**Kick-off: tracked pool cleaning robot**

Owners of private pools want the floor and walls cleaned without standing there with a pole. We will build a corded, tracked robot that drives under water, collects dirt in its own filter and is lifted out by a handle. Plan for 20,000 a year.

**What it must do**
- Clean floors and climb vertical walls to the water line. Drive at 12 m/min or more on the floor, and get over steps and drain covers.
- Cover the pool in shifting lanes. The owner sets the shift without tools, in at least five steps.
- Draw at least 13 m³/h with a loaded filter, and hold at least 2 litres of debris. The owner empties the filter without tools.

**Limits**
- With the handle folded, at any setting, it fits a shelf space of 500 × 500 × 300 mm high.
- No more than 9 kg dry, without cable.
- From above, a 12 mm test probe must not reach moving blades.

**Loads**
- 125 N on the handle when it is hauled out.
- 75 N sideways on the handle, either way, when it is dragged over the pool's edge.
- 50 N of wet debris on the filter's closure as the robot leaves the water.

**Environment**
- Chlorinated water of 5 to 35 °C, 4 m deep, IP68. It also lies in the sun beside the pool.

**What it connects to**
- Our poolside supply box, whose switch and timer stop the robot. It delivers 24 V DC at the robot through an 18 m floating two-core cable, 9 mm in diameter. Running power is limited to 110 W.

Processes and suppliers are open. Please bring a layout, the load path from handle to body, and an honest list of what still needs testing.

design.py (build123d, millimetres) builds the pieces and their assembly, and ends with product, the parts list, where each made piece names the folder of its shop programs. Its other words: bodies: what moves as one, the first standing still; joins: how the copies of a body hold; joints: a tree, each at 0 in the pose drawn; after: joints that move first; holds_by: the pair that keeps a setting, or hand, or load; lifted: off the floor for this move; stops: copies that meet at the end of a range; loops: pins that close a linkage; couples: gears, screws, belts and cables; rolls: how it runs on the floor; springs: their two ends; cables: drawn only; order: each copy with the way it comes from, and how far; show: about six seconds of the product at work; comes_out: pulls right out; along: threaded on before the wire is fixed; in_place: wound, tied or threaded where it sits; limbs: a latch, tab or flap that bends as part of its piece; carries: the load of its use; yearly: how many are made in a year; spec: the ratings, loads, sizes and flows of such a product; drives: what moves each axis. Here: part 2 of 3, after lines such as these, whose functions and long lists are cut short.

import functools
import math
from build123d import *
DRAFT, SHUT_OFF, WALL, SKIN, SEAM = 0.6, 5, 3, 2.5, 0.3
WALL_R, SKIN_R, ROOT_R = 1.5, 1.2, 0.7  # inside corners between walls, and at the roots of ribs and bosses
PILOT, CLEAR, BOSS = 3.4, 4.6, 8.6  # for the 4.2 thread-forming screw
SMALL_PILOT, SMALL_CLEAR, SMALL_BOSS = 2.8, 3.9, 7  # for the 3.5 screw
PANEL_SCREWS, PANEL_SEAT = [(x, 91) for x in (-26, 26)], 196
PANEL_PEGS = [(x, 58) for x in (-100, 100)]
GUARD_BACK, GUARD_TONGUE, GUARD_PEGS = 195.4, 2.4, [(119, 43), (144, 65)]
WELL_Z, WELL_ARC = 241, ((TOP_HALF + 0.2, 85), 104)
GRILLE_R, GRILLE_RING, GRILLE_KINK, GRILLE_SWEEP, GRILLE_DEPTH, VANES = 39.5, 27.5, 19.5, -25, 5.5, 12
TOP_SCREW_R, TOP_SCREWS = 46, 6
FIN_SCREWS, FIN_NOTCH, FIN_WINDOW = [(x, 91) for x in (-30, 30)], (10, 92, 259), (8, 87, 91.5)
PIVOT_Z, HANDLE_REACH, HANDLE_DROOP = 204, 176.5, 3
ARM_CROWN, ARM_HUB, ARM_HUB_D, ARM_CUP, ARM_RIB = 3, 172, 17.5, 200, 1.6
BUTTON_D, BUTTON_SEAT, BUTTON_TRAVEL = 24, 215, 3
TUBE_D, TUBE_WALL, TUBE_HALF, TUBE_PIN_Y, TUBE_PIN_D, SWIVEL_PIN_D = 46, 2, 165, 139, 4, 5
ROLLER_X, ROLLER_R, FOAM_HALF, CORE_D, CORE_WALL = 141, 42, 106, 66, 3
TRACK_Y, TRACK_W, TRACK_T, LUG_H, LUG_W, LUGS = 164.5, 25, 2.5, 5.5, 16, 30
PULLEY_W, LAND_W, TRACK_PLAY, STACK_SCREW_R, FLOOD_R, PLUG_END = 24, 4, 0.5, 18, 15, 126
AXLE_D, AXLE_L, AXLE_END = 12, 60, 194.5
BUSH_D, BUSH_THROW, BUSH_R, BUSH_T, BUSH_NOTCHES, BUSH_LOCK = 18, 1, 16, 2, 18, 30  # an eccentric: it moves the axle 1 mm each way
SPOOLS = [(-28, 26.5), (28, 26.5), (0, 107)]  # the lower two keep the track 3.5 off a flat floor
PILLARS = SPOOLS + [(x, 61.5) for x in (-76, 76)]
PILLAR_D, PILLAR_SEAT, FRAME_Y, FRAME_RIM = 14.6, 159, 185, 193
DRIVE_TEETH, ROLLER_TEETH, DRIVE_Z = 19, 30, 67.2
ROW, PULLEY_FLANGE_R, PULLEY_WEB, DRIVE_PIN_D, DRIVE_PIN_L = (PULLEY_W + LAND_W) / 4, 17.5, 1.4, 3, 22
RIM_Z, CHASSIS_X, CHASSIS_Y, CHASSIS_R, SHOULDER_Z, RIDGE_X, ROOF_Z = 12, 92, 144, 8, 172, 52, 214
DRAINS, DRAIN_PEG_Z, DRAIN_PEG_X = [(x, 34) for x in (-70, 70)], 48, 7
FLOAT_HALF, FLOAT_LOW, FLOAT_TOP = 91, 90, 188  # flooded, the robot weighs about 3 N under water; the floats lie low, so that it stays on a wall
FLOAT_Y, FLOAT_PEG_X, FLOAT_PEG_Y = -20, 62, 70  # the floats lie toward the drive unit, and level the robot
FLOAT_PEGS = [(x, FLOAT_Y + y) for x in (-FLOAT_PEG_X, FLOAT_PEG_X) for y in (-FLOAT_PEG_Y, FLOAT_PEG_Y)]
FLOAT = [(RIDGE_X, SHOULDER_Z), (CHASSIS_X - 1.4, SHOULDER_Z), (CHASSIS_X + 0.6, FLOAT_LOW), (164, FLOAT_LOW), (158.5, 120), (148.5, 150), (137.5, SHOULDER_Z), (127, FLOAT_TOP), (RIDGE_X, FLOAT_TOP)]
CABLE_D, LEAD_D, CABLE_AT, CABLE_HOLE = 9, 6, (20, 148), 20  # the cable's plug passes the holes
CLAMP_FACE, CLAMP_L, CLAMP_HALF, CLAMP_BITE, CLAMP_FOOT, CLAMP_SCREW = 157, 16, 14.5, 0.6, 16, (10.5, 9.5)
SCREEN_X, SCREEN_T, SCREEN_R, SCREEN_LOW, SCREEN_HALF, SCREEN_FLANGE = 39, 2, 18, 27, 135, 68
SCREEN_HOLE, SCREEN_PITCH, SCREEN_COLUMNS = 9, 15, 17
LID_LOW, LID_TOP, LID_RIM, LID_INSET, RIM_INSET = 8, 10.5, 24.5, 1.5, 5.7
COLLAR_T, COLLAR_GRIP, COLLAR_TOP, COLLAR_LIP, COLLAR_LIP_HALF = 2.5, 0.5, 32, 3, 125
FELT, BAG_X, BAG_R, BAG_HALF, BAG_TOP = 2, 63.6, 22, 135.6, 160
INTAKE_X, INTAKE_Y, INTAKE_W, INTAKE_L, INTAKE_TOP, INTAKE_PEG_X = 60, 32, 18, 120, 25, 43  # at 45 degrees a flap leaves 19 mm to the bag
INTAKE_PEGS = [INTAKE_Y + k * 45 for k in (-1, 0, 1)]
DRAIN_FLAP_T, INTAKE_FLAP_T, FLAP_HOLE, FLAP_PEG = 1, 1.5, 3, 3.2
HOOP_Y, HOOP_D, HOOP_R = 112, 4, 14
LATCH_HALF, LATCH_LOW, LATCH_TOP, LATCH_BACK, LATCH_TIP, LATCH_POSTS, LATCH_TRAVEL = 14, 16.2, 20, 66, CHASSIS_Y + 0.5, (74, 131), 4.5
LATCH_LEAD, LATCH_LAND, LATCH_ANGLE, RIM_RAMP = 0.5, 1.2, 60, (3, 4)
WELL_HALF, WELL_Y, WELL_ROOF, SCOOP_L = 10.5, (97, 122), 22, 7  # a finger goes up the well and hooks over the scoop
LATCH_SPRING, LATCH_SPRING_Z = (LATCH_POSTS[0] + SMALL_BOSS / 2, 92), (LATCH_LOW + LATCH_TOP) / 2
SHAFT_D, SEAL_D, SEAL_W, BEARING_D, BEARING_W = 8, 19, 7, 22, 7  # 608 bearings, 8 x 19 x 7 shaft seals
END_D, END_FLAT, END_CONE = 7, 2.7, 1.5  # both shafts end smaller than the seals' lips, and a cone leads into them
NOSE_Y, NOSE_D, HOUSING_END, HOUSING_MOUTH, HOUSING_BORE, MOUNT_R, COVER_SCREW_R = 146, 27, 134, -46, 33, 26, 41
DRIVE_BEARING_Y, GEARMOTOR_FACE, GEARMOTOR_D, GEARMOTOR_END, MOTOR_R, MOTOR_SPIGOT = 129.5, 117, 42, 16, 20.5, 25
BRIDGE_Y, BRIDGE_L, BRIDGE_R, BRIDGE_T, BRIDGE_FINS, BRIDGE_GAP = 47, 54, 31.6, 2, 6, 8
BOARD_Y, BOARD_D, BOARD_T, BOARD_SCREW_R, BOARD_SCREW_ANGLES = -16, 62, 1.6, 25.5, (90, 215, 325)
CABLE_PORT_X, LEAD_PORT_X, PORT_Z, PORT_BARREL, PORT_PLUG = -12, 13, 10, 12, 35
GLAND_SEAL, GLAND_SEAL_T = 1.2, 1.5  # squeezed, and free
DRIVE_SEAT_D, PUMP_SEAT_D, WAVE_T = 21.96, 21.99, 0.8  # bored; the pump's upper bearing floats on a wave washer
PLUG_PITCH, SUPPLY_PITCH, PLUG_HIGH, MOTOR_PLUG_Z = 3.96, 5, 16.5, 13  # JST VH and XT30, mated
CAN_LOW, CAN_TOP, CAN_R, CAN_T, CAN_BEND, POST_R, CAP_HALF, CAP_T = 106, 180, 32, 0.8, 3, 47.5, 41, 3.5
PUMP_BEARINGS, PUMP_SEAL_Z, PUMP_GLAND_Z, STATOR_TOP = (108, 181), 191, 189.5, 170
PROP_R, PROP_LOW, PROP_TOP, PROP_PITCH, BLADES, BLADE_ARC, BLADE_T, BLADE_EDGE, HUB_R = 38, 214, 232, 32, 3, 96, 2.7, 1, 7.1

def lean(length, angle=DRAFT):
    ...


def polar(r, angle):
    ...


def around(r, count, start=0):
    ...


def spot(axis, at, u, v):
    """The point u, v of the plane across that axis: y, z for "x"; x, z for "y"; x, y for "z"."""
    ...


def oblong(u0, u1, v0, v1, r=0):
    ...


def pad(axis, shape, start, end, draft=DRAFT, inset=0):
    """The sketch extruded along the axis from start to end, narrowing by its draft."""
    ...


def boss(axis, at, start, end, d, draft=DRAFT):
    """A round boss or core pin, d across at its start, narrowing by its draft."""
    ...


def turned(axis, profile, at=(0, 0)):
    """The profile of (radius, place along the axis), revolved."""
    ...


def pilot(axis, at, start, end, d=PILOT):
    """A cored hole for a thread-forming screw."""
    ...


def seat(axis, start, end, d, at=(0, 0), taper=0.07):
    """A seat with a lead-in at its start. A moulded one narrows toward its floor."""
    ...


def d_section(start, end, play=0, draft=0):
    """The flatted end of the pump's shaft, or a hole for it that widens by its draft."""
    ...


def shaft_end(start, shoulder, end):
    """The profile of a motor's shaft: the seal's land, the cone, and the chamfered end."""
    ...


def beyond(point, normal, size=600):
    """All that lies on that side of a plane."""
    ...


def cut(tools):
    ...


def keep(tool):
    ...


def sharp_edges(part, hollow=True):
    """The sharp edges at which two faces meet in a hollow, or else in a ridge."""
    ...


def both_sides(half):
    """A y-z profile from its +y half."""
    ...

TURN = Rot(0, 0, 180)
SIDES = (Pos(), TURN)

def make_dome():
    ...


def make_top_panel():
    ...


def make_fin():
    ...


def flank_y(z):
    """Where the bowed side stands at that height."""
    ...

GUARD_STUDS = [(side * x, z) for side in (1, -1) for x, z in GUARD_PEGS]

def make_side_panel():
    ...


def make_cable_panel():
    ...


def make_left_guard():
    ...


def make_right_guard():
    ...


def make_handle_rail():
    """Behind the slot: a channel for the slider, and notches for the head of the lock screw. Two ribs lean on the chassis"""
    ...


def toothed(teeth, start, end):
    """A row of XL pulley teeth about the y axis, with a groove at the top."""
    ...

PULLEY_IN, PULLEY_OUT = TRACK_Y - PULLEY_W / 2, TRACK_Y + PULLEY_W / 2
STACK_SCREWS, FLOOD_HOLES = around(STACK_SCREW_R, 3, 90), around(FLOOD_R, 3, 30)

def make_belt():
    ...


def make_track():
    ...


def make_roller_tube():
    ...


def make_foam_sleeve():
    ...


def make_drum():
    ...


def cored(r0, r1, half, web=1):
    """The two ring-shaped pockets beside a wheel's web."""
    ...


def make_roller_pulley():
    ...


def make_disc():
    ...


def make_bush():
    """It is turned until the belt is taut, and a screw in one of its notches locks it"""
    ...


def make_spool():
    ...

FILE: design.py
@functools.cache
def make_drive_pulley():
    half, land, reach, gap = PULLEY_W / 2, LAND_W / 2, DRIVE_PIN_L / 2 + 0.3, DRIVE_PIN_D / 2 + 0.02
    with BuildPart() as pulley:
        add([toothed(DRIVE_TEETH, s * land, s * half) for s in (1, -1)])
        add(boss("y", (0, 0), -land, land, 2 * PULLEY_FLANGE_R, 0))
        chamfer(pulley.edges().filter_by(GeomType.CIRCLE).group_by(SortBy.RADIUS)[-1], 0.6)
        cut(cored(END_D / 2 + 2.6, reach - 0.3, half))
        add([pad("y", oblong(-reach, reach, -gap - 2.4, gap + 2.4), 0, s * half) for s in (1, -1)])
        fillet([e for e in sharp_edges(pulley.part) if math.hypot((e @ 0.5).X, (e @ 0.5).Z) < reach], 1)
        cut([pad("y", oblong(-reach, reach, -gap, gap), s * PULLEY_WEB, s * half, -DRAFT) for s in (1, -1)])  # the shaft's cross pin lies in either slot
        fillet([e for e in sharp_edges(pulley.part) if math.hypot((e @ 0.5).X, (e @ 0.5).Z) < reach + 0.5], ROOT_R)
        cut([boss("y", (0, 0), 0, s * half, END_D + 0.06, -DRAFT) for s in (1, -1)])
    return pulley.part


@functools.cache
def make_pulley_flange():
    with BuildPart() as flange:
        add(turned("y", [(0, 0), (PULLEY_FLANGE_R - 3, 0), (PULLEY_FLANGE_R, 0.8), (PULLEY_FLANGE_R, 2), (0, 2)]))
        cut(boss("y", (0, 0), 0, 2, END_D + 0.1, 0))
    return flange.part


BUSH_SEATS = [(side * ROLLER_X, ROLLER_R + BUSH_THROW) for side in (-1, 1)]
BUSH_SCREWS = [(x + math.copysign(polar(BUSH_R, BUSH_LOCK)[0], x), z + polar(BUSH_R, BUSH_LOCK)[1]) for x, z in BUSH_SEATS]
FRAME = [(*BUSH_SEATS[1], 12), (*SPOOLS[2], 13), (*BUSH_SEATS[0], 12), (*SPOOLS[0], 9.5), (*SPOOLS[1], 9.5)]


def pillar_bores():
    return [boss("y", at, PILLAR_SEAT + WALL, FRAME_RIM, 8.6, -DRAFT) for at in PILLARS]


@functools.cache
def make_side_frame():
    """It carries the bushes of both rollers, and its pillars are the pins of the track guides"""
    face = FRAME_Y + WALL
    with BuildPart() as frame:
        add(pad("y", FRAME, FRAME_Y, FRAME_RIM, 1))
        cut(pad("y", FRAME, face, FRAME_RIM, -1, SKIN))
        fillet(sharp_edges(frame.part), SKIN_R)
        cut(pad("x", [(face, 0), (face, 18), (FRAME_RIM + 1, 26), (FRAME_RIM + 1, 0)], -120, 120, 0))
        add(pad("y", oblong(-ROLLER_X, ROLLER_X, ROLLER_R - 1, ROLLER_R + 1), face, FRAME_RIM, 1))
        add([pad("y", oblong(x - 1, x + 1, 24, 88), face, FRAME_RIM - 1, 1) for x, _ in PANEL_SCREWS])
        fillet([e for e in sharp_edges(frame.part) if e.bounding_box().max.Y < face + 0.1], ROOT_R)
        add([boss("y", at, face, FRAME_RIM, BUSH_D + 5.6, 1) for at in BUSH_SEATS])
        add([pad("y", [(*at, 1), (*lock, SMALL_BOSS / 2)], FRAME_Y, FRAME_RIM, 1) for at, lock in zip(BUSH_SEATS, BUSH_SCREWS)])
        cut([boss("y", at, FRAME_Y, FRAME_RIM, BUSH_D, 0) for at in BUSH_SEATS] + [pilot("y", at, FRAME_RIM, FRAME_Y, SMALL_PILOT) for at in BUSH_SCREWS])
        add([boss("y", at, FRAME_Y, CHASSIS_Y + 1, PILLAR_D, 0.5) for at in PILLARS])
        fillet([e for e in sharp_edges(frame.part) if e.center().Y < FRAME_Y + 0.1], ROOT_R)
        cut(pillar_bores())
        cut([boss("y", at, PILLAR_SEAT, CHASSIS_Y, BOSS + 0.3, -DRAFT) for at in PILLARS])
        cut([boss("y", at, CHASSIS_Y + 1, CHASSIS_Y + 3, BOSS + 2.4, 30) for at in PILLARS])
        cut([boss("y", at, PILLAR_SEAT, PILLAR_SEAT + WALL, CLEAR, 0) for at in PILLARS])
        add([boss("y", at, face, PANEL_SEAT, SMALL_BOSS + 0.6) for at in PANEL_SCREWS])
        cut([pilot("y", at, PANEL_SEAT, FRAME_Y, SMALL_PILOT) for at in PANEL_SCREWS])
        add([boss("y", at, face, FRAME_RIM + 4, 4.1) for at in PANEL_PEGS])
    return frame.part


# ---------------------------------------------------------------- chassis

def wall_y(z):
    """The outside of the chassis' side wall."""
    return CHASSIS_Y - lean(z - RIM_Z)


@functools.cache
def chassis_body(inset=0):
    plan = oblong(-CHASSIS_X, CHASSIS_X, -CHASSIS_Y, CHASSIS_Y, CHASSIS_R)
    ridge = RIDGE_X - lean(ROOF_Z - SHOULDER_Z)
    steps = both_sides([(120, 0), (120, SHOULDER_Z), (RIDGE_X, SHOULDER_Z), (ridge, ROOF_Z)])
    with BuildPart() as body:
        add(pad("z", plan, RIM_Z, ROOF_Z + 5, inset=inset) & pad("y", steps, -160, 160, 0, inset))
        fillet(sharp_edges(body.part), WALL_R + inset)
        fillet([e for e in sharp_edges(body.part, hollow=False) if e.center().Z > RIM_Z + 1], WALL_R + WALL - inset)
    return body.part


MOUNTS = [(x, DRIVE_Z + z) for x, z in around(MOUNT_R, 4, 45)]
POSTS = around(POST_R, 4, 45)
MOUNT_SEAT = CHASSIS_Y + 0.5
CLAMP_FEET = [(CABLE_AT[0] + side * CLAMP_FOOT, CABLE_AT[1]) for side in (1, -1)]


def wall_openings(side):
    """Drains and latch slot in both walls; the drive's nose and screws in one, the cable in the other."""
    inner = CHASSIS_Y - 6
    holes = [boss("y", at, inner, CHASSIS_Y, 16, -1) for at in DRAINS]
    holes.append(pad("y", oblong(-LATCH_HALF - 1, LATCH_HALF + 1, LATCH_LOW, LATCH_TOP + 0.6, 1), inner, CHASSIS_Y + 4, -DRAFT))
    if side > 0:
        return holes + [boss("y", CABLE_AT, inner, CLAMP_FACE, CABLE_HOLE, -DRAFT)] + [pilot("y", at, CLAMP_FACE, CHASSIS_Y - 1) for at in CLAMP_FEET]
    holes += [boss("y", (0, DRIVE_Z), inner, CHASSIS_Y, NOSE_D + 0.2, -DRAFT)] + [boss("y", at, inner, MOUNT_SEAT, CLEAR, -DRAFT) for at in MOUNTS]
    return [TURN * hole for hole in holes]


def rim_ramp():
    """The chamfer of the rim that pushes a latch back."""
    (run, rise), inner = RIM_RAMP, CHASSIS_Y - WALL
    wedge = pad("x", [(inner - run, RIM_Z), (inner + run, RIM_Z), (inner - run, RIM_Z + 2 * rise)], -20, 20, 0)
    return wedge & pad("z", oblong(-LATCH_HALF - 1.5, LATCH_HALF + 1.5, inner - 2, inner + 2 * run), RIM_Z, LATCH_LOW, 5)


@functools.cache
def make_chassis():
    """A tub, open below: the filter chamber, with the pump duct on its roof"""
    duct_top, root = WELL_Z - WALL, CHASSIS_Y - WALL
    outside, room = chassis_body(), chassis_body(WALL)
    with BuildPart() as chassis:
        add(outside)
        add(boss("z", (0, 0), ROOF_Z, duct_top, 2 * (GRILLE_R + WALL)))
        add([boss("z", at, ROOF_Z - SKIN, duct_top, BOSS + 0.6) for at in around(TOP_SCREW_R, TOP_SCREWS)])
        add([boss("z", at, SHOULDER_Z, SHOULDER_Z + 18, BOSS) for at in FLOAT_PEGS])
        with Locations(*SIDES):
            add([boss("y", at, PILLAR_SEAT, root, BOSS, -DRAFT) for at in PILLARS])
        fillet(sharp_edges(chassis.part), ROOT_R)
        with Locations(*SIDES):
            add([boss("y", (x + s * DRAIN_PEG_X, DRAIN_PEG_Z), root, CHASSIS_Y + 2.6, FLAP_PEG, 0) for x, _ in DRAINS for s in (1, -1)])
            add(pad("y", oblong(-LATCH_HALF - 3.5, LATCH_HALF + 3.5, RIM_Z, LATCH_TOP + 3.5), root + 1, CHASSIS_Y + 3))
        add([TURN * boss("y", at, root, MOUNT_SEAT, 10) for at in MOUNTS])
        add([boss("y", CABLE_AT, root, CLAMP_FACE, CABLE_HOLE + 5.6)] + [boss("y", at, CLAMP_FACE, root, BOSS, -DRAFT) for at in CLAMP_FEET])
        cut(room)
        cut(turned("z", [(0, ROOF_Z - WALL), (GRILLE_R + 2, ROOF_Z - WALL), (GRILLE_R + 0.1, ROOF_Z), (GRILLE_R - 0.2, duct_top), (0, duct_top)]))
        cut([pilot("z", at, duct_top, ROOF_Z + 1) for at in around(TOP_SCREW_R, TOP_SCREWS)])
        cut([boss("z", at, ROOF_Z - WALL, ROOF_Z, CLEAR, 0) for at in POSTS])
        cut([pilot("z", at, SHOULDER_Z - WALL, SHOULDER_Z + 15) for at in FLOAT_PEGS])
        with Locations(*SIDES):
            cut([pilot("y", at, PILLAR_SEAT, CHASSIS_Y) for at in PILLARS] + [rim_ramp()])
        cut(wall_openings(1) + wall_openings(-1))
    return chassis.part


def clamp_bore():
    """With the halves drawn shut, its two ribs squeeze the cable from 9 to 7.8."""
    r = CABLE_D / 2 + 0.1
    ribs = [(r - bite, y + along_y) for y in (5, 11) for bite, along_y in ((0, -1.2), (CLAMP_BITE + 0.1, -0.4), (CLAMP_BITE + 0.1, 0.4), (0, 1.2))]
    return turned("y", [(0, 0), (r, 0), *ribs, (r, CLAMP_L - 1.5), (r + 1, CLAMP_L), (0, CLAMP_L)])


@functools.cache
def make_cable_clamp():
    """One of two like halves, which two screws draw shut on the cable; each has a foot on the chassis"""
    x, y = CLAMP_SCREW
    with BuildPart() as clamp:
        add(boss("y", (0, 0), 0, CLAMP_L, CABLE_D + 2 * WALL, 0))
        add(pad("z", oblong(-CLAMP_HALF, CLAMP_HALF, -1, CLAMP_L + 1), 0, WALL, 0))
        keep(pad("z", oblong(-CLAMP_HALF, CLAMP_HALF, -1, CLAMP_L), 0, CLAMP_FOOT, 1))
        add(pad("y", [(-CLAMP_HALF + 3, 1, 3), (CLAMP_HALF - 3, 1, 3), (0, CLAMP_FOOT, 5.5)], -1, WALL + 1, 0) & pad("z", oblong(-CLAMP_HALF, CLAMP_HALF, -2, WALL + 0.15), 0, CLAMP_FOOT + 6))
        add(boss("z", (x, y), 0, 10.5, SMALL_BOSS))
        cut([beyond((0, 0, 0), (0, -1, 0), 60), clamp_bore()])
        cut([pilot("z", (x, y), 0, 10.5, SMALL_PILOT), boss("z", (-x, y), 0, WALL, SMALL_CLEAR, 0), boss("y", (0, CLAMP_FOOT), 0, WALL + 1, CLEAR + 0.4, 0)])
    return clamp.part


def flap_cut(x0, x1, y0, y1, r):
    return [(x, y, r) for x, y in oblong(x0, x1, y0, y1)]


DRAIN_FLAP_CUT = flap_cut(-12, 12, -27, 5, 4)
INTAKE_FLAP_CUT = flap_cut(INTAKE_PEG_X - 5, INTAKE_X + INTAKE_W / 2 + 2, INTAKE_Y - INTAKE_L / 2 - SKIN, INTAKE_Y + INTAKE_L / 2 + SKIN, 4)


def flap(corners, pegs, thickness):
    with BuildPart() as sheet:
        with BuildSketch() as plan:
            Polygon(*[corner[:2] for corner in corners], align=None)
            for x, y, r in corners:
                fillet(plan.vertices().sort_by_distance((x, y, 0))[0], r)
            for peg in pegs:
                with Locations(peg):
                    Circle(FLAP_HOLE / 2, mode=Mode.SUBTRACT)
        extrude(amount=thickness)
    return sheet.part


@functools.cache
def make_drain_flap():
    return flap(DRAIN_FLAP_CUT, [(x, 0) for x in (-DRAIN_PEG_X, DRAIN_PEG_X)], DRAIN_FLAP_T)


@functools.cache
def make_trim_float():
    with BuildPart() as block:
        add(pad("y", FLOAT, -FLOAT_HALF - 5, FLOAT_HALF + 5, 0))
        keep(pad("z", oblong(RIDGE_X, FLOAT[3][0] + 1, -FLOAT_HALF, FLOAT_HALF, 6), FLOAT_LOW, FLOAT_TOP, 1.5))
        cut([boss("z", (FLOAT_PEG_X, y), SHOULDER_Z, FLOAT_TOP, BOSS - 0.4) for y in (-FLOAT_PEG_Y, FLOAT_PEG_Y)])
    return block.part


SCREEN_TOP, SCREEN_FOLD = SHOULDER_Z - WALL, 3
SCREEN_FLAT = SCREEN_X - SCREEN_R
SCREEN_BEND = math.pi / 2 * (SCREEN_R + SCREEN_T / 2)
SCREEN_ROWS = [(k + 0.5) * SCREEN_PITCH for k in range(7)]
SCREEN_YS = [(k - (SCREEN_COLUMNS - 1) / 2) * SCREEN_PITCH for k in range(SCREEN_COLUMNS)]


def window(u, v):
    return oblong(u - SCREEN_HOLE / 2, u + SCREEN_HOLE / 2, v - SCREEN_HOLE / 2, v + SCREEN_HOLE / 2)


@functools.cache
def make_motor_guard():
    """A perforated sheet of rigid PVC, bent to a U, that keeps the bag off the motors"""
    centre, leg, flange = SCREEN_LOW + SCREEN_T + SCREEN_R, SCREEN_X + SCREEN_T / 2, SCREEN_TOP - SCREEN_T / 2
    windows = [pad("x", window(y, centre + up), -SCREEN_FLANGE, SCREEN_FLANGE, 0) for up in SCREEN_ROWS for y in SCREEN_YS]
    windows += [pad("z", window(side * SCREEN_ROWS[0], y), SCREEN_LOW, centre, 0) for side in (1, -1) for y in SCREEN_YS]
    with BuildPart() as guard:
        with BuildSketch(Plane.XZ):
            with BuildLine():
                FilletPolyline((-SCREEN_FLANGE, flange), (-leg, flange), (-leg, centre + 1), radius=SCREEN_FOLD + SCREEN_T / 2)
                FilletPolyline((-leg, centre + 1), (-leg, SCREEN_LOW + SCREEN_T / 2), (leg, SCREEN_LOW + SCREEN_T / 2), (leg, centre + 1), radius=SCREEN_R + SCREEN_T / 2)
                FilletPolyline((leg, centre + 1), (leg, flange), (SCREEN_FLANGE, flange), radius=SCREEN_FOLD + SCREEN_T / 2)
            trace(line_width=SCREEN_T)
        extrude(amount=SCREEN_HALF, both=True)
        cut(windows + [boss("z", at, SCREEN_TOP - 3, SCREEN_TOP, 5, 0) for at in FLOAT_PEGS])
    return guard.part


# ---------------------------------------------------------------- bottom lid and filter

LID_PLAN = oblong(-CHASSIS_X, CHASSIS_X, -CHASSIS_Y, CHASSIS_Y, CHASSIS_R)


def intake(start, end, inset=0):
    return pad("z", oblong(INTAKE_X - INTAKE_W / 2, INTAKE_X + INTAKE_W / 2, INTAKE_Y - INTAKE_L / 2, INTAKE_Y + INTAKE_L / 2, 3), start, end, inset=inset)


def latch_pocket():
    pocket = pad("z", oblong(-LATCH_HALF - 0.8, LATCH_HALF + 0.8, LATCH_BACK - LATCH_TRAVEL - 0.6, CHASSIS_Y + 5), LID_LOW, LATCH_TOP + 0.2, 3)
    pocket = pocket.fillet(SKIN_R, [e for e in pocket.edges() if e.center().Z > LID_LOW + 1])
    return pocket + pad("z", oblong(-WELL_HALF, WELL_HALF, WELL_Y[0] - LATCH_TRAVEL, WELL_Y[1], 2), LATCH_TOP, WELL_ROOF, 3)


@functools.cache
def make_lid():
    with BuildPart() as lid:
        add(pad("z", LID_PLAN, LID_LOW, LID_TOP, 1, LID_INSET))
        add(pad("z", LID_PLAN, LID_TOP, LID_RIM, inset=RIM_INSET))
        cut(pad("z", oblong(-CHASSIS_X, CHASSIS_X, -CHASSIS_Y, CHASSIS_Y, CHASSIS_R + 1), LID_TOP, LID_RIM, -DRAFT, RIM_INSET + SKIN))
        with Locations(*SIDES):
            add(intake(LID_TOP, INTAKE_TOP, -SKIN))
            add([pad("z", [(INTAKE_PEG_X, y, 2.2), (INTAKE_X - INTAKE_W / 2 - 2, y, 1.2)], LID_TOP, INTAKE_TOP) for y in INTAKE_PEGS])
            add(pad("z", oblong(-LATCH_HALF - 2.9, LATCH_HALF + 2.9, LATCH_BACK - LATCH_TRAVEL - 2.6, CHASSIS_Y + 5, 3), LID_TOP, LATCH_TOP + 0.2 + SKIN) & pad("z", LID_PLAN, LID_TOP, LID_RIM, inset=RIM_INSET + 1))
            add([boss("z", (BAG_X, s * HOOP_Y), LID_TOP, LID_RIM, BOSS) for s in (1, -1)])
        fillet(sharp_edges(lid.part), SKIN_R)
        add([pad("z", oblong(x - 0.9, x + 0.9, -CHASSIS_Y + 7, CHASSIS_Y - 7), LID_TOP, LID_TOP + 8) for x in (-32, 32)])
        add([pad("z", oblong(-32, 32, y - 0.9, y + 0.9), LID_TOP, LID_TOP + 8) for y in (-40, 0, 40)])
        fillet(sharp_edges(lid.part), ROOT_R)
        with Locations(*SIDES):
            add([boss("z", (INTAKE_PEG_X, y), INTAKE_TOP, INTAKE_TOP + 3.6, FLAP_PEG, 0) for y in INTAKE_PEGS])
            cut(intake(LID_LOW, INTAKE_TOP))
            add(pad("z", oblong(-WELL_HALF, WELL_HALF, WELL_Y[0] - LATCH_TRAVEL, WELL_Y[1], 2), LATCH_TOP + 1, LID_RIM, 3, -SKIN))
            cut([seat("z", LID_RIM, LID_TOP, HOOP_D + 0.07, (BAG_X, s * HOOP_Y)) for s in (1, -1)])
            cut(latch_pocket())
            add([boss("z", (0, y), LATCH_TOP + 1, end, SMALL_BOSS) for y in LATCH_POSTS for end in (LATCH_LOW - 0.2, LID_RIM)])
            cut([pilot("z", (0, y), LATCH_LOW - 0.2, LID_RIM, SMALL_PILOT) for y in LATCH_POSTS])
    return lid.part


def spring_channel():
    return pad("z", oblong(-2.3, 2.3, *LATCH_SPRING), LATCH_LOW - 0.3, LATCH_TOP, -1)


def finger_well():
    return pad("z", oblong(-WELL_HALF, WELL_HALF, *WELL_Y, 2), LATCH_TOP, LID_TOP, 3)


@functools.cache
def make_latch():
    """It runs on two posts. Pulling the scoops toward each other frees the lid, and the same fingers draw it out"""
    half, back = SMALL_BOSS / 2 + 0.2, WELL_Y[0] - SKIN + 0.3
    with BuildPart() as latch:
        add(pad("z", oblong(-LATCH_HALF, LATCH_HALF, LATCH_BACK, LATCH_TIP, 2), LATCH_LOW, LATCH_TOP, 1))
        fillet(latch.edges().group_by(Axis.Z)[-1], SKIN_R)
        cut(beyond((0, LATCH_TIP, LATCH_LOW + LATCH_LAND), (0, *polar(1, 90 - LATCH_ANGLE)), 60))  # the rim of the chassis pushes it back
        cut(beyond((0, LATCH_TIP, LATCH_LOW + LATCH_LEAD), (0, 1, -3), 60))  # it finds the slot and draws the lid up
        add(pad("z", oblong(-4.5, 4.5, LATCH_POSTS[0] + LATCH_TRAVEL + 7, back + 1), LATCH_LOW, LATCH_LOW - 2, 1))
        add(pad("z", oblong(-WELL_HALF - 2.2, WELL_HALF + 2.2, back, WELL_Y[0] + SCOOP_L, 2), LATCH_LOW, LID_LOW + 0.3, 1))
        cut([pad("z", [(0, y + 0.2, half), (0, y + LATCH_TRAVEL + 0.3, half)], LATCH_LOW, LATCH_TOP, -1) for y in LATCH_POSTS])
        cut([spring_channel(), finger_well()])
    return latch.part


@functools.cache
def make_intake_flap():
    return flap(INTAKE_FLAP_CUT, [(INTAKE_PEG_X, y) for y in INTAKE_PEGS], INTAKE_FLAP_T)


HOOP_HIGH = BAG_TOP - FELT - HOOP_D / 2 - LID_TOP


@functools.cache
def make_bag_support():
    with BuildPart() as hoop:
        with BuildLine():
            FilletPolyline((0, -HOOP_Y, 0), (0, -HOOP_Y, HOOP_HIGH), (0, HOOP_Y, HOOP_HIGH), (0, HOOP_Y, 0), radius=HOOP_R)
        with BuildSketch():
            with Locations((0, -HOOP_Y)):
                Circle(HOOP_D / 2)
        sweep()
    return hoop.part


def collar_notch():
    return pad("z", oblong(-LATCH_HALF - 1.8, LATCH_HALF + 1.8, CHASSIS_Y - 10, CHASSIS_Y + 2), LID_LOW, LATCH_TOP + 0.5, 5)


@functools.cache
def make_bag_collar():
    """The bag's elastic mouth. It is stretched over the lid's rim and hooked under its long edges, and the chassis shuts its flange in"""
    inner, edge, low = RIM_INSET + COLLAR_GRIP, CHASSIS_X - LID_INSET, LID_LOW - LID_INSET
    lip = [(edge - COLLAR_LIP, low), (CHASSIS_X, low), (CHASSIS_X - 0.1, RIM_Z), (edge, RIM_Z), (edge, LID_LOW), (edge - COLLAR_LIP, LID_LOW)]
    with BuildPart() as collar:
        add(pad("z", LID_PLAN, LID_TOP, RIM_Z, 0, 0.1))
        add(pad("z", LID_PLAN, LID_TOP, COLLAR_TOP, inset=inner - COLLAR_T))
        chamfer(collar.edges().group_by(Axis.Z)[-1], 1)
        cut([pad("z", LID_PLAN, LID_TOP, COLLAR_TOP, inset=inner), pad("z", LID_PLAN, LID_TOP, LID_TOP + SKIN_R, 45, inner - SKIN_R + 0.1)])  # the chamfer clears the root of the rim
        with Locations(*SIDES):
            add(pad("y", lip, -COLLAR_LIP_HALF, COLLAR_LIP_HALF, 0))
            cut(collar_notch())
    return collar.part


BAG_IN, BAG_OUT, BAG_VALLEY_R = BAG_X - BAG_R, BAG_X + BAG_R, SCREEN_R + SCREEN_T + 0.5


@functools.cache
def make_filter_bag():
    """One strip of felt, which runs over both supports and under the motor guard. The seam allowances are left out"""
    half, arch_z = FELT / 2, BAG_TOP - BAG_R
    with BuildPart() as bag:
        with BuildSketch(Plane.XZ):
            with BuildLine():
                FilletPolyline((-BAG_IN - half, arch_z), (-BAG_IN - half, LID_RIM + half), (BAG_IN + half, LID_RIM + half), (BAG_IN + half, arch_z), radius=BAG_VALLEY_R + half)
                for side in (1, -1):
                    CenterArc((side * BAG_X, arch_z), BAG_R - half, 0, 180)
                    Line((side * (BAG_OUT - half), arch_z), (side * (BAG_OUT - half), LID_RIM))
            trace(line_width=FELT)
        extrude(amount=BAG_HALF, both=True)
    return bag.part


BAG_END_HALF = [(BAG_OUT, LID_RIM, 1), (BAG_OUT, BAG_TOP, BAG_R - 0.5), (BAG_IN, BAG_TOP, BAG_R - 0.5), (BAG_IN, COLLAR_TOP, BAG_VALLEY_R)]
BAG_END_CUT = BAG_END_HALF + [(-x, z, r) for x, z, r in reversed(BAG_END_HALF)]


@functools.cache
def make_bag_end():
    return flap(BAG_END_CUT, [], FELT)


# ---------------------------------------------------------------- drive unit

COVER_SCREWS = around(COVER_SCREW_R, 4, 45)
BOARD_SCREWS = [polar(BOARD_SCREW_R, a) for a in BOARD_SCREW_ANGLES]
PORTS = [((CABLE_PORT_X, PORT_Z), 16), ((LEAD_PORT_X, PORT_Z), 12)]
COVER_T = 4


def mount_pilots():
    return [pilot("y", at, CHASSIS_Y - WALL, HOUSING_END - 7) for at in around(MOUNT_R, 4, 45)]


@functools.cache
def make_drive_housing():
    floor, ring, rim = HOUSING_END - WALL, HOUSING_MOUTH + 8, HOUSING_BORE + 4
    inner = HOUSING_BORE - lean(floor - HOUSING_MOUTH, 0.55)
    with BuildPart() as housing:
        add(turned("y", [(0, HOUSING_END), (inner + 1.5, HOUSING_END), (inner + WALL, HOUSING_END - 1.5), (HOUSING_BORE + WALL - 0.1, ring), (rim - 0.1, ring), (rim, HOUSING_MOUTH), (0, HOUSING_MOUTH)]))
        add([boss("y", at, HOUSING_MOUTH, HOUSING_MOUTH + 14, BOSS + 0.4) for at in COVER_SCREWS])
        add([pad("y", [(0, 0, 3.3), (*at, 3.3)], HOUSING_MOUTH, HOUSING_MOUTH + 14) for at in COVER_SCREWS])  # webs tie the bosses to the wall
        add([boss("y", at, HOUSING_END, CHASSIS_Y, BOSS) for at in around(MOUNT_R, 4, 45)])
        cut(beyond((0, wall_y(DRIVE_Z) - WALL, 0), (0, 1, lean(1)), 200))
        add(boss("y", (0, 0), HOUSING_END, NOSE_Y, NOSE_D + 0.15))
        # the O-ring's room is the step at the mouth
        cut(turned("y", [(0, floor), (inner, floor), (HOUSING_BORE, HOUSING_MOUTH + 3), (HOUSING_BORE + 1.4, HOUSING_MOUTH + 3), (HOUSING_BORE + 1.4, HOUSING_MOUTH + 0.4), (HOUSING_BORE + 1.8, HOUSING_MOUTH), (0, HOUSING_MOUTH)]))
        add(boss("y", (0, 0), floor, GEARMOTOR_FACE + 0.5, MOTOR_SPIGOT + 5))
        fillet([e for e in sharp_edges(housing.part) if e.center().Y > GEARMOTOR_FACE], 1)
        cut(turned("y", [(0, GEARMOTOR_FACE), (MOTOR_SPIGOT / 2 + 1, GEARMOTOR_FACE), (MOTOR_SPIGOT / 2 + 0.07, GEARMOTOR_FACE + 1.2), (MOTOR_SPIGOT / 2 - 0.03, DRIVE_BEARING_Y), (0, DRIVE_BEARING_Y)]))  # the gearmotor's pilot
        add([boss("y", at, floor, floor - 6.5, 8) for at in around(MOUNT_R, 4, 45)])
        add([boss("y", at, floor, GEARMOTOR_FACE, BOSS) for at in around(MOUNT_R, 4)])
        cut([pilot("y", at, GEARMOTOR_FACE, floor) for at in around(MOUNT_R, 4)] + mount_pilots())
        cut([pilot("y", at, HOUSING_MOUTH, HOUSING_MOUTH + 14) for at in COVER_SCREWS])
        cut([seat("y", DRIVE_BEARING_Y, DRIVE_BEARING_Y + BEARING_W, DRIVE_SEAT_D, taper=0), seat("y", NOSE_Y, NOSE_Y - SEAL_W, SEAL_D)])
        cut(boss("y", (0, 0), floor, NOSE_Y, 14, 0))
    return housing.part


@functools.cache
def make_drive_cover():
    back, spigot = HOUSING_MOUTH - COVER_T, HOUSING_BORE - 0.2
    with BuildPart() as cover:
        add(boss("y", (0, 0), HOUSING_MOUTH, back, 2 * (HOUSING_BORE + 4), 1))
        add([pad("y", [(0, 0, 14), (*at, BOSS / 2 + 1)], HOUSING_MOUTH, back, 1) for at in COVER_SCREWS])
        add(turned("y", [(spigot - 2.2, HOUSING_MOUTH), (spigot, HOUSING_MOUTH), (spigot - 0.06, HOUSING_MOUTH + 6), (spigot - 0.6, HOUSING_MOUTH + 7), (spigot - 2, HOUSING_MOUTH + 7)]))
        add([boss("y", at, HOUSING_MOUTH, back + 8, d + 6) for at, d in PORTS])
        add([boss("y", at, HOUSING_MOUTH, BOARD_Y, SMALL_BOSS + 0.3) for at in BOARD_SCREWS])
        cut([pilot("y", at, BOARD_Y, HOUSING_MOUTH + 1, SMALL_PILOT) for at in BOARD_SCREWS])
        cut([boss("y", at, back, back + 8, d, 0) for at, d in PORTS])  # M16 x 1.5 and M12 x 1.5
        cut([boss("y", at, HOUSING_MOUTH, back, CLEAR, -1) for at in COVER_SCREWS])
    return cover.part


BOARD_HOLES = [(x, -z) for x, z in BOARD_SCREWS]


@functools.cache
def make_control_board():
    with BuildPart() as board:
        with BuildSketch():
            Circle(BOARD_D / 2)
            with Locations(*BOARD_HOLES):
                Circle(SMALL_CLEAR / 2, mode=Mode.SUBTRACT)
        extrude(amount=BOARD_T)
    return board.part


GEARMOTOR_TABS, GEARBOX_BACK = [(x, -MOTOR_PLUG_Z) for x in (-3, 3)], 76


@functools.cache
def make_gearmotor():
    flange = GEARMOTOR_FACE - WALL
    with BuildPart() as motor:
        add(turned("y", [(0, GEARMOTOR_END - 4), (7, GEARMOTOR_END - 4), (7, GEARMOTOR_END), (MOTOR_R - 1, GEARMOTOR_END), (MOTOR_R, GEARMOTOR_END + 1), (MOTOR_R, GEARBOX_BACK), (GEARMOTOR_D / 2, GEARBOX_BACK),
                         (GEARMOTOR_D / 2, GEARMOTOR_FACE), (MOTOR_SPIGOT / 2, GEARMOTOR_FACE), (MOTOR_SPIGOT / 2, GEARMOTOR_FACE + 3), (SHAFT_D / 2 + 0.03, GEARMOTOR_FACE + 3), (SHAFT_D / 2 + 0.03, flange - 10),
                         (16.2, flange - 10), (16.2, flange - 16), (0, flange - 16)]))
        add([pad("y", [(0, 0, 12), (*at, 4.4)], flange, GEARMOTOR_FACE, 0) - boss("y", (0, 0), flange, GEARMOTOR_FACE, 30, 0) for at in around(MOUNT_R, 4)])
        cut([boss("y", at, flange, GEARMOTOR_FACE, CLEAR, 0) for at in around(MOUNT_R, 4)])
        add([pad("y", oblong(x - 0.4, x + 0.4, z - 2, z + 2), GEARMOTOR_END, GEARMOTOR_END - 5, 0) for x, z in GEARMOTOR_TABS])
    return motor.part


@functools.cache
def make_heat_bridge():
    """It is bonded on the motor, and its feet lead the heat to the housing's wet wall: 12 W take the case to about 66 C in water of 35"""
    hub = MOTOR_R + 0.1
    with BuildPart() as bridge:
        with BuildSketch(Plane.XZ) as section:
            Circle(BRIDGE_R)
            Circle(BRIDGE_R - BRIDGE_T, mode=Mode.SUBTRACT)
            with PolarLocations(BRIDGE_R, BRIDGE_FINS, 180 / BRIDGE_FINS):
                Rectangle(4 * BRIDGE_T, BRIDGE_GAP, mode=Mode.SUBTRACT)
            Circle(hub + BRIDGE_T)
            with PolarLocations((hub + BRIDGE_R) / 2, BRIDGE_FINS):
                Rectangle(BRIDGE_R - hub - BRIDGE_T, BRIDGE_T + 0.4)
            fillet(section.vertices().filter_by(lambda v: len([e for e in section.edges().filter_by(GeomType.LINE) if e.distance_to(v) < 0.01]) == 1), 0.6)
            Circle(hub, mode=Mode.SUBTRACT)
        extrude(amount=BRIDGE_L / 2, both=True)
    return bridge.part


DRIVE_SHAFT_END = PULLEY_OUT + 2  # the end washer seats on the steel
DRIVE_PIN_Y = TRACK_Y - PULLEY_WEB - DRIVE_PIN_D / 2 - 0.3

@functools.cache
def make_gearmotor_shaft():
    carrier = GEARMOTOR_FACE - WALL - 10
    with BuildPart() as shaft:
        add(boss("y", (0, 0), carrier - 5.9, carrier - 0.1, 32, 0))
        add(turned("y", [(0, carrier - 0.1), *shaft_end(carrier - 0.1, PULLEY_IN - 2, DRIVE_SHAFT_END)]))
        cut([boss("y", (0, 0), DRIVE_SHAFT_END, DRIVE_SHAFT_END - 12, 4, 0), boss("x", (DRIVE_PIN_Y, 0), -SHAFT_D, SHAFT_D, DRIVE_PIN_D, 0)])
    return shaft.part


# ---------------------------------------------------------------- pump

CAP_PLAN = [(*at, CAP_HALF - POSTS[0][0]) for at in POSTS]
CAP_RING, CAP_RING_STEP, CAP_WIRE_Y = 3, STATOR_TOP + 4, 20
CAP_RING_R = CAN_R - 0.8 * CAP_RING  # the O-ring seals in the can's bore, squeezed 20%, and puts no load on its flange


@functools.cache
def make_pump_can():
    r, t, bend = CAN_R, CAN_T, CAN_BEND
    with BuildPart() as can:
        with BuildSketch(Plane.XZ):
            with BuildLine():
                FilletPolyline((0, CAN_LOW + t / 2), (r + t / 2, CAN_LOW + t / 2), (r + t / 2, CAN_TOP - t / 2), (60, CAN_TOP - t / 2), radius=bend + t / 2)
            trace(line_width=t)
        revolve(axis=Axis.Z)
        keep(pad("z", CAP_PLAN, CAN_LOW - 1, CAN_TOP + 1, 0))
        cut([boss("z", at, CAN_TOP - 2, CAN_TOP + 1, CLEAR, 0) for at in POSTS])
    return can.part


def gland_boss(start, end, r):
    return pad("y", [(0, PUMP_GLAND_Z, r), (0, CAN_TOP - 12, r + 0.3)], start, end, 0)


def cable_entry():
    return boss("y", (0, PUMP_GLAND_Z), CAP_HALF, CAP_WIRE_Y + 2, 10.4)


@functools.cache
def make_pump_cap():
    face, bearing, top, spigot = CAN_TOP + CAP_T, PUMP_BEARINGS[1], PUMP_SEAL_Z + SEAL_W, CAN_R - 0.1
    with BuildPart() as cap:
        add([pad("z", CAP_PLAN, CAN_TOP + 1.8, end, 1) for end in (CAN_TOP, face)])
        add(turned("z", [(CAP_RING_R - 1.5, CAN_TOP), (spigot, CAN_TOP), (spigot - 0.06, CAP_RING_STEP + 0.5), (spigot - 0.4, CAP_RING_STEP), (CAP_RING_R + 0.02, CAP_RING_STEP),
                         (CAP_RING_R - 0.02, STATOR_TOP + 0.6), (CAP_RING_R - 1.4, STATOR_TOP + 0.6)]))
        add(turned("z", [(0, face), (14.4, face), (14.2, PUMP_SEAL_Z - 1), (12.9, PUMP_SEAL_Z + 1), (12.7, top), (0, top)]))
        add([boss("z", at, face, ROOF_Z - WALL, BOSS + 0.8) for at in POSTS])
        add([Rot(0, 0, a) * pad("z", oblong(13, POST_R - 3, -1.1, 1.1), face, face + 5) for a in (45, 135, 225, 315)])
        fillet([e for e in sharp_edges(cap.part) if e.center().Z > CAN_TOP + 1], ROOT_R)
        add(gland_boss(CAP_WIRE_Y - 7, CAP_HALF, 8.4) & pad("z", oblong(-20, 20, CAP_WIRE_Y - 6.5, CAP_HALF + 5), CAN_TOP + 2, top + 2, 1))
        cut(pad("z", oblong(-5.8, 5.8, CAP_WIRE_Y - 4, CAP_WIRE_Y + 6, 2), CAN_TOP, PUMP_GLAND_Z + 4, 1))
        cut([cable_entry(), boss("y", (0, PUMP_GLAND_Z), CAP_HALF, CAP_WIRE_Y + 6, 10.5, 0)])
        cut(boss("y", (0, PUMP_GLAND_Z), CAP_HALF - 9, CAP_HALF, 12, 0))  # M12 x 1.5
        cut([seat("z", CAN_TOP, bearing + BEARING_W + WAVE_T, PUMP_SEAT_D, taper=0), seat("z", top, PUMP_SEAL_Z, SEAL_D)])
        cut(boss("z", (0, 0), CAN_TOP, top, 14, 0))
        cut([pilot("z", at, z, (CAN_TOP + ROOF_Z - WALL) / 2) for at in POSTS for z in (CAN_TOP, ROOF_Z - WALL)])
    return cap.part


STATOR_TABS = [(x, CAP_WIRE_Y) for x in (-3, 3)]


@functools.cache
def make_pump_stator():
    """Yoke, magnets, rear shield and brush gear."""
    low, r, bore, seat_top = CAN_LOW + CAN_T, CAN_R - 0.1, BEARING_D / 2 - 0.004, PUMP_BEARINGS[0] + BEARING_W
    with BuildPart() as stator:
        add(turned("z", [(bore, low), (r - CAN_BEND, low), (r, low + CAN_BEND), (r, STATOR_TOP), (11.1, STATOR_TOP), (11.1, STATOR_TOP - 9), (r - 3, STATOR_TOP - 9), (r - 3, 156), (22, 156), (22, 119), (r - 3, 119),
                         (r - 3, seat_top + 1.5), (9.5, seat_top + 1.5), (9.5, seat_top), (bore, seat_top)]))
        add([pad("z", oblong(x - 0.4, x + 0.4, y - 2, y + 2), STATOR_TOP, STATOR_TOP + 4, 0) for x, y in STATOR_TABS])
    return stator.part


@functools.cache
def make_pump_armature():
    low, high, r = PUMP_BEARINGS[0] + BEARING_W, PUMP_BEARINGS[1], SHAFT_D / 2
    with BuildPart() as rotor:
        add(turned("z", [(0, PUMP_BEARINGS[0]), (r, PUMP_BEARINGS[0]), (r, low), (5.5, low), (5.5, 117.5), (17, 117.5), (19, 121), (21.5, 121), (21.5, 154), (19, 154), (17, 159), (11, 159), (11, STATOR_TOP),
                         (5.5, STATOR_TOP), (5.5, high), *shaft_end(high, PROP_LOW, PROP_TOP)]))
        cut(pad("z", oblong(END_FLAT, END_D, -END_D, END_D), PROP_LOW, PROP_TOP, 0))
        cut(boss("z", (0, 0), PROP_TOP, PROP_TOP - 12, 4, 0))
    return rotor.part


def blade(above, below, arc=BLADE_ARC, tip=PROP_R):
    """What lies above and below a helicoid of the propeller's pitch, thinning toward both edges; its leading edge is the low one."""
    sections = []
    for k in range(7):
        angle = (k / 6 - 0.5) * arc
        z = (PROP_LOW + PROP_TOP) / 2 - angle * PROP_PITCH / 360
        lens = 1 - (1 - BLADE_EDGE / BLADE_T) * (2 * angle / arc) ** 2
        foot, top = z - below * lens if below < PROP_PITCH / 2 else PROP_LOW - 1, z + above * lens
        sections.append(Wire.make_polygon([(*polar(r, angle), h) for r, h in ((HUB_R - 2, foot), (tip, foot), (tip, top), (HUB_R - 2, top))]))
    return Solid.make_loft(sections)


def under_blade(tip, past=0.2):
    """What lies below a blade, to just past its ends. Both ends lean, and the mould shuts on them."""
    room = blade(0, PROP_PITCH, BLADE_ARC + 30, tip)
    for side in (1, -1):
        end = Rot(0, 0, side * BLADE_ARC / 2) * Pos(0, side * past, (PROP_LOW + PROP_TOP) / 2 - side * BLADE_ARC / 2 * PROP_PITCH / 360)
        room -= end * beyond((0, 0, 0), (0, side, lean(1, SHUT_OFF)), 200)
    return room


@functools.cache
def make_propeller():
    with BuildPart() as propeller:
        add(boss("z", (0, 0), PROP_LOW, PROP_TOP, 2 * HUB_R))
        with PolarLocations(0, BLADES):
            add(blade(BLADE_T / 2, BLADE_T / 2))
            add(under_blade(PROP_R) & boss("z", (0, 0), PROP_TOP, PROP_LOW, 2 * HUB_R + 0.8, 1))  # under a blade the hub's draft runs the other way
        cut([d_section((PROP_LOW + PROP_TOP) / 2, end, 0.06, DRAFT) for end in (PROP_LOW, PROP_TOP)])
    return propeller.part


# ---------------------------------------------------------------- standard parts

@functools.cache
def make_screw(d, length, head, high, pointed=True):
    """Pan head, cross recess."""
    tip = [(0.1 * d, -length), (d / 2, 0.8 * d - length)] if pointed else [(0.38 * d, -length), (d / 2, 0.12 * d - length)]
    with BuildPart() as screw:
        add(turned("z", [(0, -length), *tip, (d / 2, 0), (head / 2, 0), (head / 2, 0.55 * high), (0.32 * head, high), (0, high)]))
        with PolarLocations(0, 2, 0, 180):
            cut(pad("z", oblong(-d / 2, d / 2, -0.45, 0.45), high, 0.35 * high, 0))
    return screw.part


def make_lock_screw():
    with BuildPart() as screw:
        add([boss("z", (0, 0), 0, -60, 5, 0), boss("z", (0, 0), 0, 5, 8.5, 0)])
        cut(pad("z", around(2.31, 6), 5, 2.5, 0))
    return screw.part


def make_ring(bore, outside, width):
    """Washer, bearing ring, or the envelope of a coil spring."""
    with BuildPart() as ring:
        with BuildSketch():
            Circle(outside / 2)
            Circle(bore / 2, mode=Mode.SUBTRACT)
        extrude(amount=width)
    return ring.part


def make_grooved_pin(d, length, start, end):
    """The three crests that bite into the hole are drawn as a round swelling"""
    r, crest, lead = d / 2, d / 2 + 0.03, d / 12
    with BuildPart() as pin:
        add(turned("z", [(0, 0), (r - lead, 0), (r, lead), (r, start), (crest, start + 0.5), (crest, end - 0.5), (r, end), (r, length - lead), (r - lead, length), (0, length)]))
    return pin.part


def make_o_ring(bore, cord):
    """As sold: its groove is shallower by the squeeze."""
    with BuildPart() as ring:
        Torus((bore + cord) / 2, cord / 2)
    return ring.part


def make_shaft_seal():
    """Two lips; the sprung one faces the water, at z = 7. Its rubber jacket is 0.2 over the bore's size."""
    r, lip = SEAL_D / 2 + 0.1, SHAFT_D / 2 - 0.15
    with BuildPart() as seal:
        add(turned("z", [(r, 0), (r, SEAL_W), (r - 1.2, SEAL_W), (r - 1.2, 1.6), (5.8, 1.6), (5.8, 6), (4.8, 6), (lip, 5), (lip, 4.6), (4.7, 2), (lip, 0.6), (lip, 0)]))
    return seal.part


def make_gland(thread, flats, high, cable):
    with BuildPart() as gland:
        add(turned("z", [(0, -8), (thread / 2, -8), (thread / 2, 0), (thread / 2 - 0.4, 0), (thread / 2 - 0.4, 5.5), (flats / 2 + 0.8, 5.5), (flats / 2 + 0.8, high - 5), (thread / 2 - 0.4, high), (0, high)]))
        add(pad("z", around(flats / math.sqrt(3), 6), 0, 3.5, 0))
        cut(boss("z", (0, 0), -8, high, cable, 0))
    return gland.part


def make_port_socket(thread, flats):
    """A sealed two-pole socket that screws into a wall; its barrel takes the plug's nut. The contacts and their key are left out"""
    with BuildPart() as socket:
        add(turned("z", [(0, -8), (thread / 2, -8), (thread / 2, 0), (thread / 2 - 1, 0), (thread / 2 - 1, PORT_BARREL), (0, PORT_BARREL)]))
        add(pad("z", around(flats / math.sqrt(3), 6), 0, 3.5, 0))
    return socket.part


def make_port_plug(thread, cable):
    r = thread / 2
    with BuildPart() as plug:
        add(turned("z", [(r - 1, 4.5), (r + 1, 4.5), (r + 1, 17), (r, 18), (r, PORT_PLUG - 6), (cable / 2 + 1.2, PORT_PLUG), (cable / 2, PORT_PLUG), (cable / 2, 18), (0, 18), (0, PORT_BARREL), (r - 1, PORT_BARREL)]))
    return plug.part


def make_grommet():
    r = CABLE_HOLE / 2
    with BuildPart() as grommet:
        add(turned("z", [(CABLE_D / 2, -5), (r + 2.5, -5), (r + 2.5, -3), (r + 0.1, -3), (r + 0.1, 0.4), (r + 2.5, 0.4), (r + 2.5, 2.5), (7, 4), (5.8, 22), (CABLE_D / 2, 22)]))
    return grommet.part


# ---------------------------------------------------------------- places

def facing(axis, at, place, way=1):
    """For a part whose z lies along that axis; a screw's head faces that way."""
    return Location(Plane(spot(axis, place, *at), z_dir=spot(axis, way, 0, 0)))


FLIP = Rot(180, 0, 0)
ROLLERS = [side * Pos(ROLLER_X, 0, ROLLER_R) for side in reversed(SIDES)]
ROLLER_ENDS = [roller * side for roller in ROLLERS for side in SIDES]
DRIVE = TURN * Pos(0, 0, DRIVE_Z)
PIVOTS = [Pos(0, 0, PIVOT_Z) * side for side in SIDES]
HANDLE = Pos(0, 0, PIVOT_Z) * Rot(0, HANDLE_DROOP, 0)
ARMS = [HANDLE * side for side in (Pos(), FLIP)]
SOCKETS = [arm * Pos(HANDLE_REACH, 0, 0) for arm in ARMS]
CLAMPS = [Pos(CABLE_AT[0], CLAMP_FACE, CABLE_AT[1]) * Rot(0, angle, 0) for angle in (90, -90)]
DRAIN_FLAPS = [side * Pos(x, wall_y(DRAIN_PEG_Z), DRAIN_PEG_Z) * Rot(90 + DRAFT, 0, 0) * Pos(0, 0, -DRAIN_FLAP_T) for side in SIDES for x, _ in DRAINS]
PIN_L, SWIVEL_PIN_L, BUTTON_SPRING_D, LATCH_SPRING_D = 55, 26, 16, 4
COVER_BACK = HOUSING_MOUTH - COVER_T

if __name__ == "__main__":
    screw, long_screw = make_screw(4.2, 16, 8, 3.5), make_screw(4.2, 38, 8, 3.5)
    panel_screw, small_screw, shaft_screw = make_screw(3.5, 13, 6.6, 2.9), make_screw(3.5, 9.5, 6.6, 2.9), make_screw(4, 10, 8, 3.1, False)
    washer, inner_ring, outer_ring = make_ring(4.3, 12, 1), make_ring(SHAFT_D, 12.5, BEARING_W), make_ring(12.6, BEARING_D, BEARING_W)
    bearings = [DRIVE * facing("y", (0, 0), DRIVE_BEARING_Y), *[Pos(0, 0, z) for z in PUMP_BEARINGS]]
    axle, swivel_pin = make_grooved_pin(AXLE_D, AXLE_L, 2, AXLE_L / 2), make_grooved_pin(SWIVEL_PIN_D, SWIVEL_PIN_L, SWIVEL_PIN_L / 3, SWIVEL_PIN_L * 2 / 3)
    tube_pin, lock_screw = make_grooved_pin(TUBE_PIN_D, PIN_L, 1, PIN_L - 1), make_lock_screw()
    button_spring = make_ring(BUTTON_SPRING_D - 2, BUTTON_SPRING_D, BUTTON_SEAT - ARM_CUP)
    latch_spring = make_ring(LATCH_SPRING_D - 1, LATCH_SPRING_D, LATCH_SPRING[1] - LATCH_SPRING[0])
    retainer = make_ring(FLAP_PEG - 0.06, 9.7, 1.3)
    seal, lead_seal = make_shaft_seal(), make_ring(12, 16, GLAND_SEAL_T)
    cable_port, lead_port = [DRIVE * facing("y", at, COVER_BACK, -1) for at, _ in PORTS]
    pump_port, seated = facing("y", (0, PUMP_GLAND_Z), CAP_HALF), Pos(0, 0, GLAND_SEAL)
    panel_lean = math.degrees(math.atan(flank_y(CABLE_AT[1] - 0.5) - flank_y(CABLE_AT[1] + 0.5)))
    assembly = Compound(children=[
        Pos() * make_chassis(),  # Chassis-1
        Pos() * make_dome(),  # Dome-1
        Pos() * make_top_panel(),  # Top panel-1
        *[side * make_fin() for side in SIDES],  # Fin
        TURN * make_side_panel(),  # Side panel-1
        Pos() * make_cable_panel(),  # Cable side panel-1
        *[side * make_left_guard() for side in SIDES],  # Left corner guard
        *[side * make_right_guard() for side in SIDES],  # Right corner guard
        *[side * facing("y", at, GUARD_BACK, -1) * retainer for side in SIDES for at in GUARD_STUDS],  # Guard retainer
        *[side * make_side_frame() for side in SIDES],  # Side frame
        *[side * Pos(x, 0, z) * make_bush() for side in SIDES for x, z in BUSH_SEATS],  # Bush
        *[side * facing("y", at, FRAME_RIM + BUSH_T) * small_screw for side in SIDES for at in BUSH_SCREWS],  # Bush screw
        *[side * Pos(x, TRACK_Y, z) * make_spool() for side in SIDES for x, z in SPOOLS],  # Guide spool
        *[Pos(0, y, 0) * make_track() for y in (TRACK_Y, -TRACK_Y)],  # Track
        *[Pos(0, y - TRACK_Y, 0) * side * make_belt() for y, side in ((ROW, TURN), (-ROW, Pos()))],  # Belt
        *[roller * make_roller_tube() for roller in ROLLERS],  # Roller tube
        *[roller * make_foam_sleeve() for roller in ROLLERS],  # Foam sleeve
        *[end * make_drum() for end in ROLLER_ENDS],  # Drum
        *[roller * Pos(0, y, 0) * make_roller_pulley() for roller in ROLLERS for y in (TRACK_Y, -TRACK_Y)],  # Roller pulley
        *[end * make_disc() for end in ROLLER_ENDS],  # Disc
        *[end * facing("y", (0, 0), AXLE_END - AXLE_L) * axle for end in ROLLER_ENDS],  # Stub axle
        *[end * facing("y", at, PULLEY_OUT + WALL) * long_screw for end in ROLLER_ENDS for at in STACK_SCREWS],  # Disc screw
        DRIVE * make_drive_housing(),  # Drive housing-1
        DRIVE * make_drive_cover(),  # Drive cover-1
        DRIVE * facing("y", (0, 0), HOUSING_MOUTH + 1.5) * make_o_ring(65, 2),  # Drive O-ring-1
        DRIVE * make_gearmotor(),  # Gearmotor-1
        DRIVE * make_gearmotor_shaft(),  # Gearmotor shaft-1
        DRIVE * Pos(0, BRIDGE_Y, 0) * Rot(0, 15, 0) * make_heat_bridge(),  # Heat bridge-1
        DRIVE * facing("x", (DRIVE_PIN_Y, 0), -DRIVE_PIN_L / 2) * make_grooved_pin(DRIVE_PIN_D, DRIVE_PIN_L, DRIVE_PIN_L / 3, DRIVE_PIN_L * 2 / 3),  # Drive pin-1
        DRIVE * Pos(0, BOARD_Y, 0) * Rot(-90, 0, 0) * make_control_board(),  # Control board-1
        DRIVE * Pos(0, TRACK_Y, 0) * make_drive_pulley(),  # Drive pulley-1
        *[DRIVE * Pos(0, TRACK_Y, 0) * side * Pos(0, PULLEY_W / 2, 0) * make_pulley_flange() for side in (FLIP, Pos())],  # Pulley flange
        *[DRIVE * facing("y", at, GEARMOTOR_FACE - WALL, -1) * screw for at in around(MOUNT_R, 4)],  # Gearmotor screw
        *[DRIVE * facing("y", at, COVER_BACK, -1) * screw for at in COVER_SCREWS],  # Cover screw
        *[DRIVE * facing("y", at, BOARD_Y + BOARD_T) * small_screw for at in BOARD_SCREWS],  # Board screw
        *[TURN * facing("y", at, MOUNT_SEAT) * screw for at in MOUNTS],  # Drive screw
        *[place * inner_ring for place in bearings],  # Bearing inner ring
        *[place * outer_ring for place in bearings],  # Bearing outer ring
        *[place * seal for place in (DRIVE * facing("y", (0, 0), NOSE_Y - SEAL_W), Pos(0, 0, PUMP_SEAL_Z))],  # Shaft seal
        cable_port * make_ring(16, 20, GLAND_SEAL_T),  # Supply socket seal-1
        cable_port * seated * make_port_socket(16, 19),  # Supply socket-1
        cable_port * seated * make_port_plug(16, CABLE_D),  # Supply plug-1
        lead_port * seated * make_port_socket(12, 15),  # Lead socket-1
        lead_port * seated * make_port_plug(12, LEAD_D),  # Lead plug-1
        pump_port * seated * make_gland(12, 15, 22, LEAD_D),  # Lead gland-1
        *[place * lead_seal for place in (lead_port, pump_port)],  # Lead seal
        *[place * make_cable_clamp() for place in CLAMPS],  # Cable clamp
        *[place * Pos(-CLAMP_SCREW[0], CLAMP_SCREW[1], WALL) * panel_screw for place in CLAMPS],  # Clamp screw
        *[facing("y", at, CLAMP_FACE + WALL) * screw for at in CLAMP_FEET],  # Anchor screw
        Pos(CABLE_AT[0], flank_y(CABLE_AT[1]), CABLE_AT[1]) * Rot(panel_lean - 90, 0, 0) * make_grommet(),  # Grommet-1
        Pos() * make_pump_cap(),  # Pump cap-1
        Pos() * make_pump_can(),  # Pump can-1
        Pos(0, 0, (STATOR_TOP + CAP_RING_STEP) / 2) * make_o_ring(59, CAP_RING),  # Pump O-ring-1
        Pos(0, 0, PUMP_BEARINGS[1] + BEARING_W) * make_ring(16, 21.6, WAVE_T),  # Wave washer-1
        Pos(0, 0, CAN_LOW + CAN_T) * make_ring(16, 21.9, PUMP_BEARINGS[0] - CAN_LOW - CAN_T),  # Bearing shim-1
        Pos() * make_pump_stator(),  # Pump motor stator-1
        Pos() * make_pump_armature(),  # Pump motor rotor-1
        Pos() * make_propeller(),  # Propeller-1
        *[place * washer for place in (DRIVE * facing("y", (0, 0), PULLEY_OUT + 2), Pos(0, 0, PROP_TOP))],  # Shaft washer
        *[place * shaft_screw for place in (DRIVE * facing("y", (0, 0), PULLEY_OUT + 3), Pos(0, 0, PROP_TOP + 1))],  # Shaft screw, thread lock
        *[facing("z", at, CAN_TOP - CAN_T, -1) * screw for at in POSTS],  # Can screw
        *[facing("z", at, ROOF_Z) * screw for at in POSTS],  # Pump screw
        Pos() * make_motor_guard(),  # Motor guard-1
        *[facing("z", at, SCREEN_TOP - SCREEN_T, -1) * screw for at in FLOAT_PEGS],  # Guard screw
        *[place * make_drain_flap() for place in DRAIN_FLAPS],  # Drain flap
        *[place * Pos(s * DRAIN_PEG_X, 0, 0) * FLIP * retainer for place in DRAIN_FLAPS for s in (1, -1)],  # Drain retainer
        *[Pos(0, FLOAT_Y, 0) * side * make_trim_float() for side in SIDES],  # Trim float
        *[side * facing("y", at, PILLAR_SEAT + WALL) * screw for side in SIDES for at in PILLARS],  # Frame screw
        *[side * facing("y", at, PANEL_SEAT + SKIN) * panel_screw for side in SIDES for at in PANEL_SCREWS],  # Panel screw
        *[facing("z", at, WELL_Z + SKIN) * screw for at in around(TOP_SCREW_R, TOP_SCREWS)],  # Top screw
        *[side * facing("z", at, WELL_Z - WALL, -1) * screw for side in SIDES for at in FIN_SCREWS],  # Fin screw
        *[side * make_handle_rail() for side in SIDES],  # Handle rail
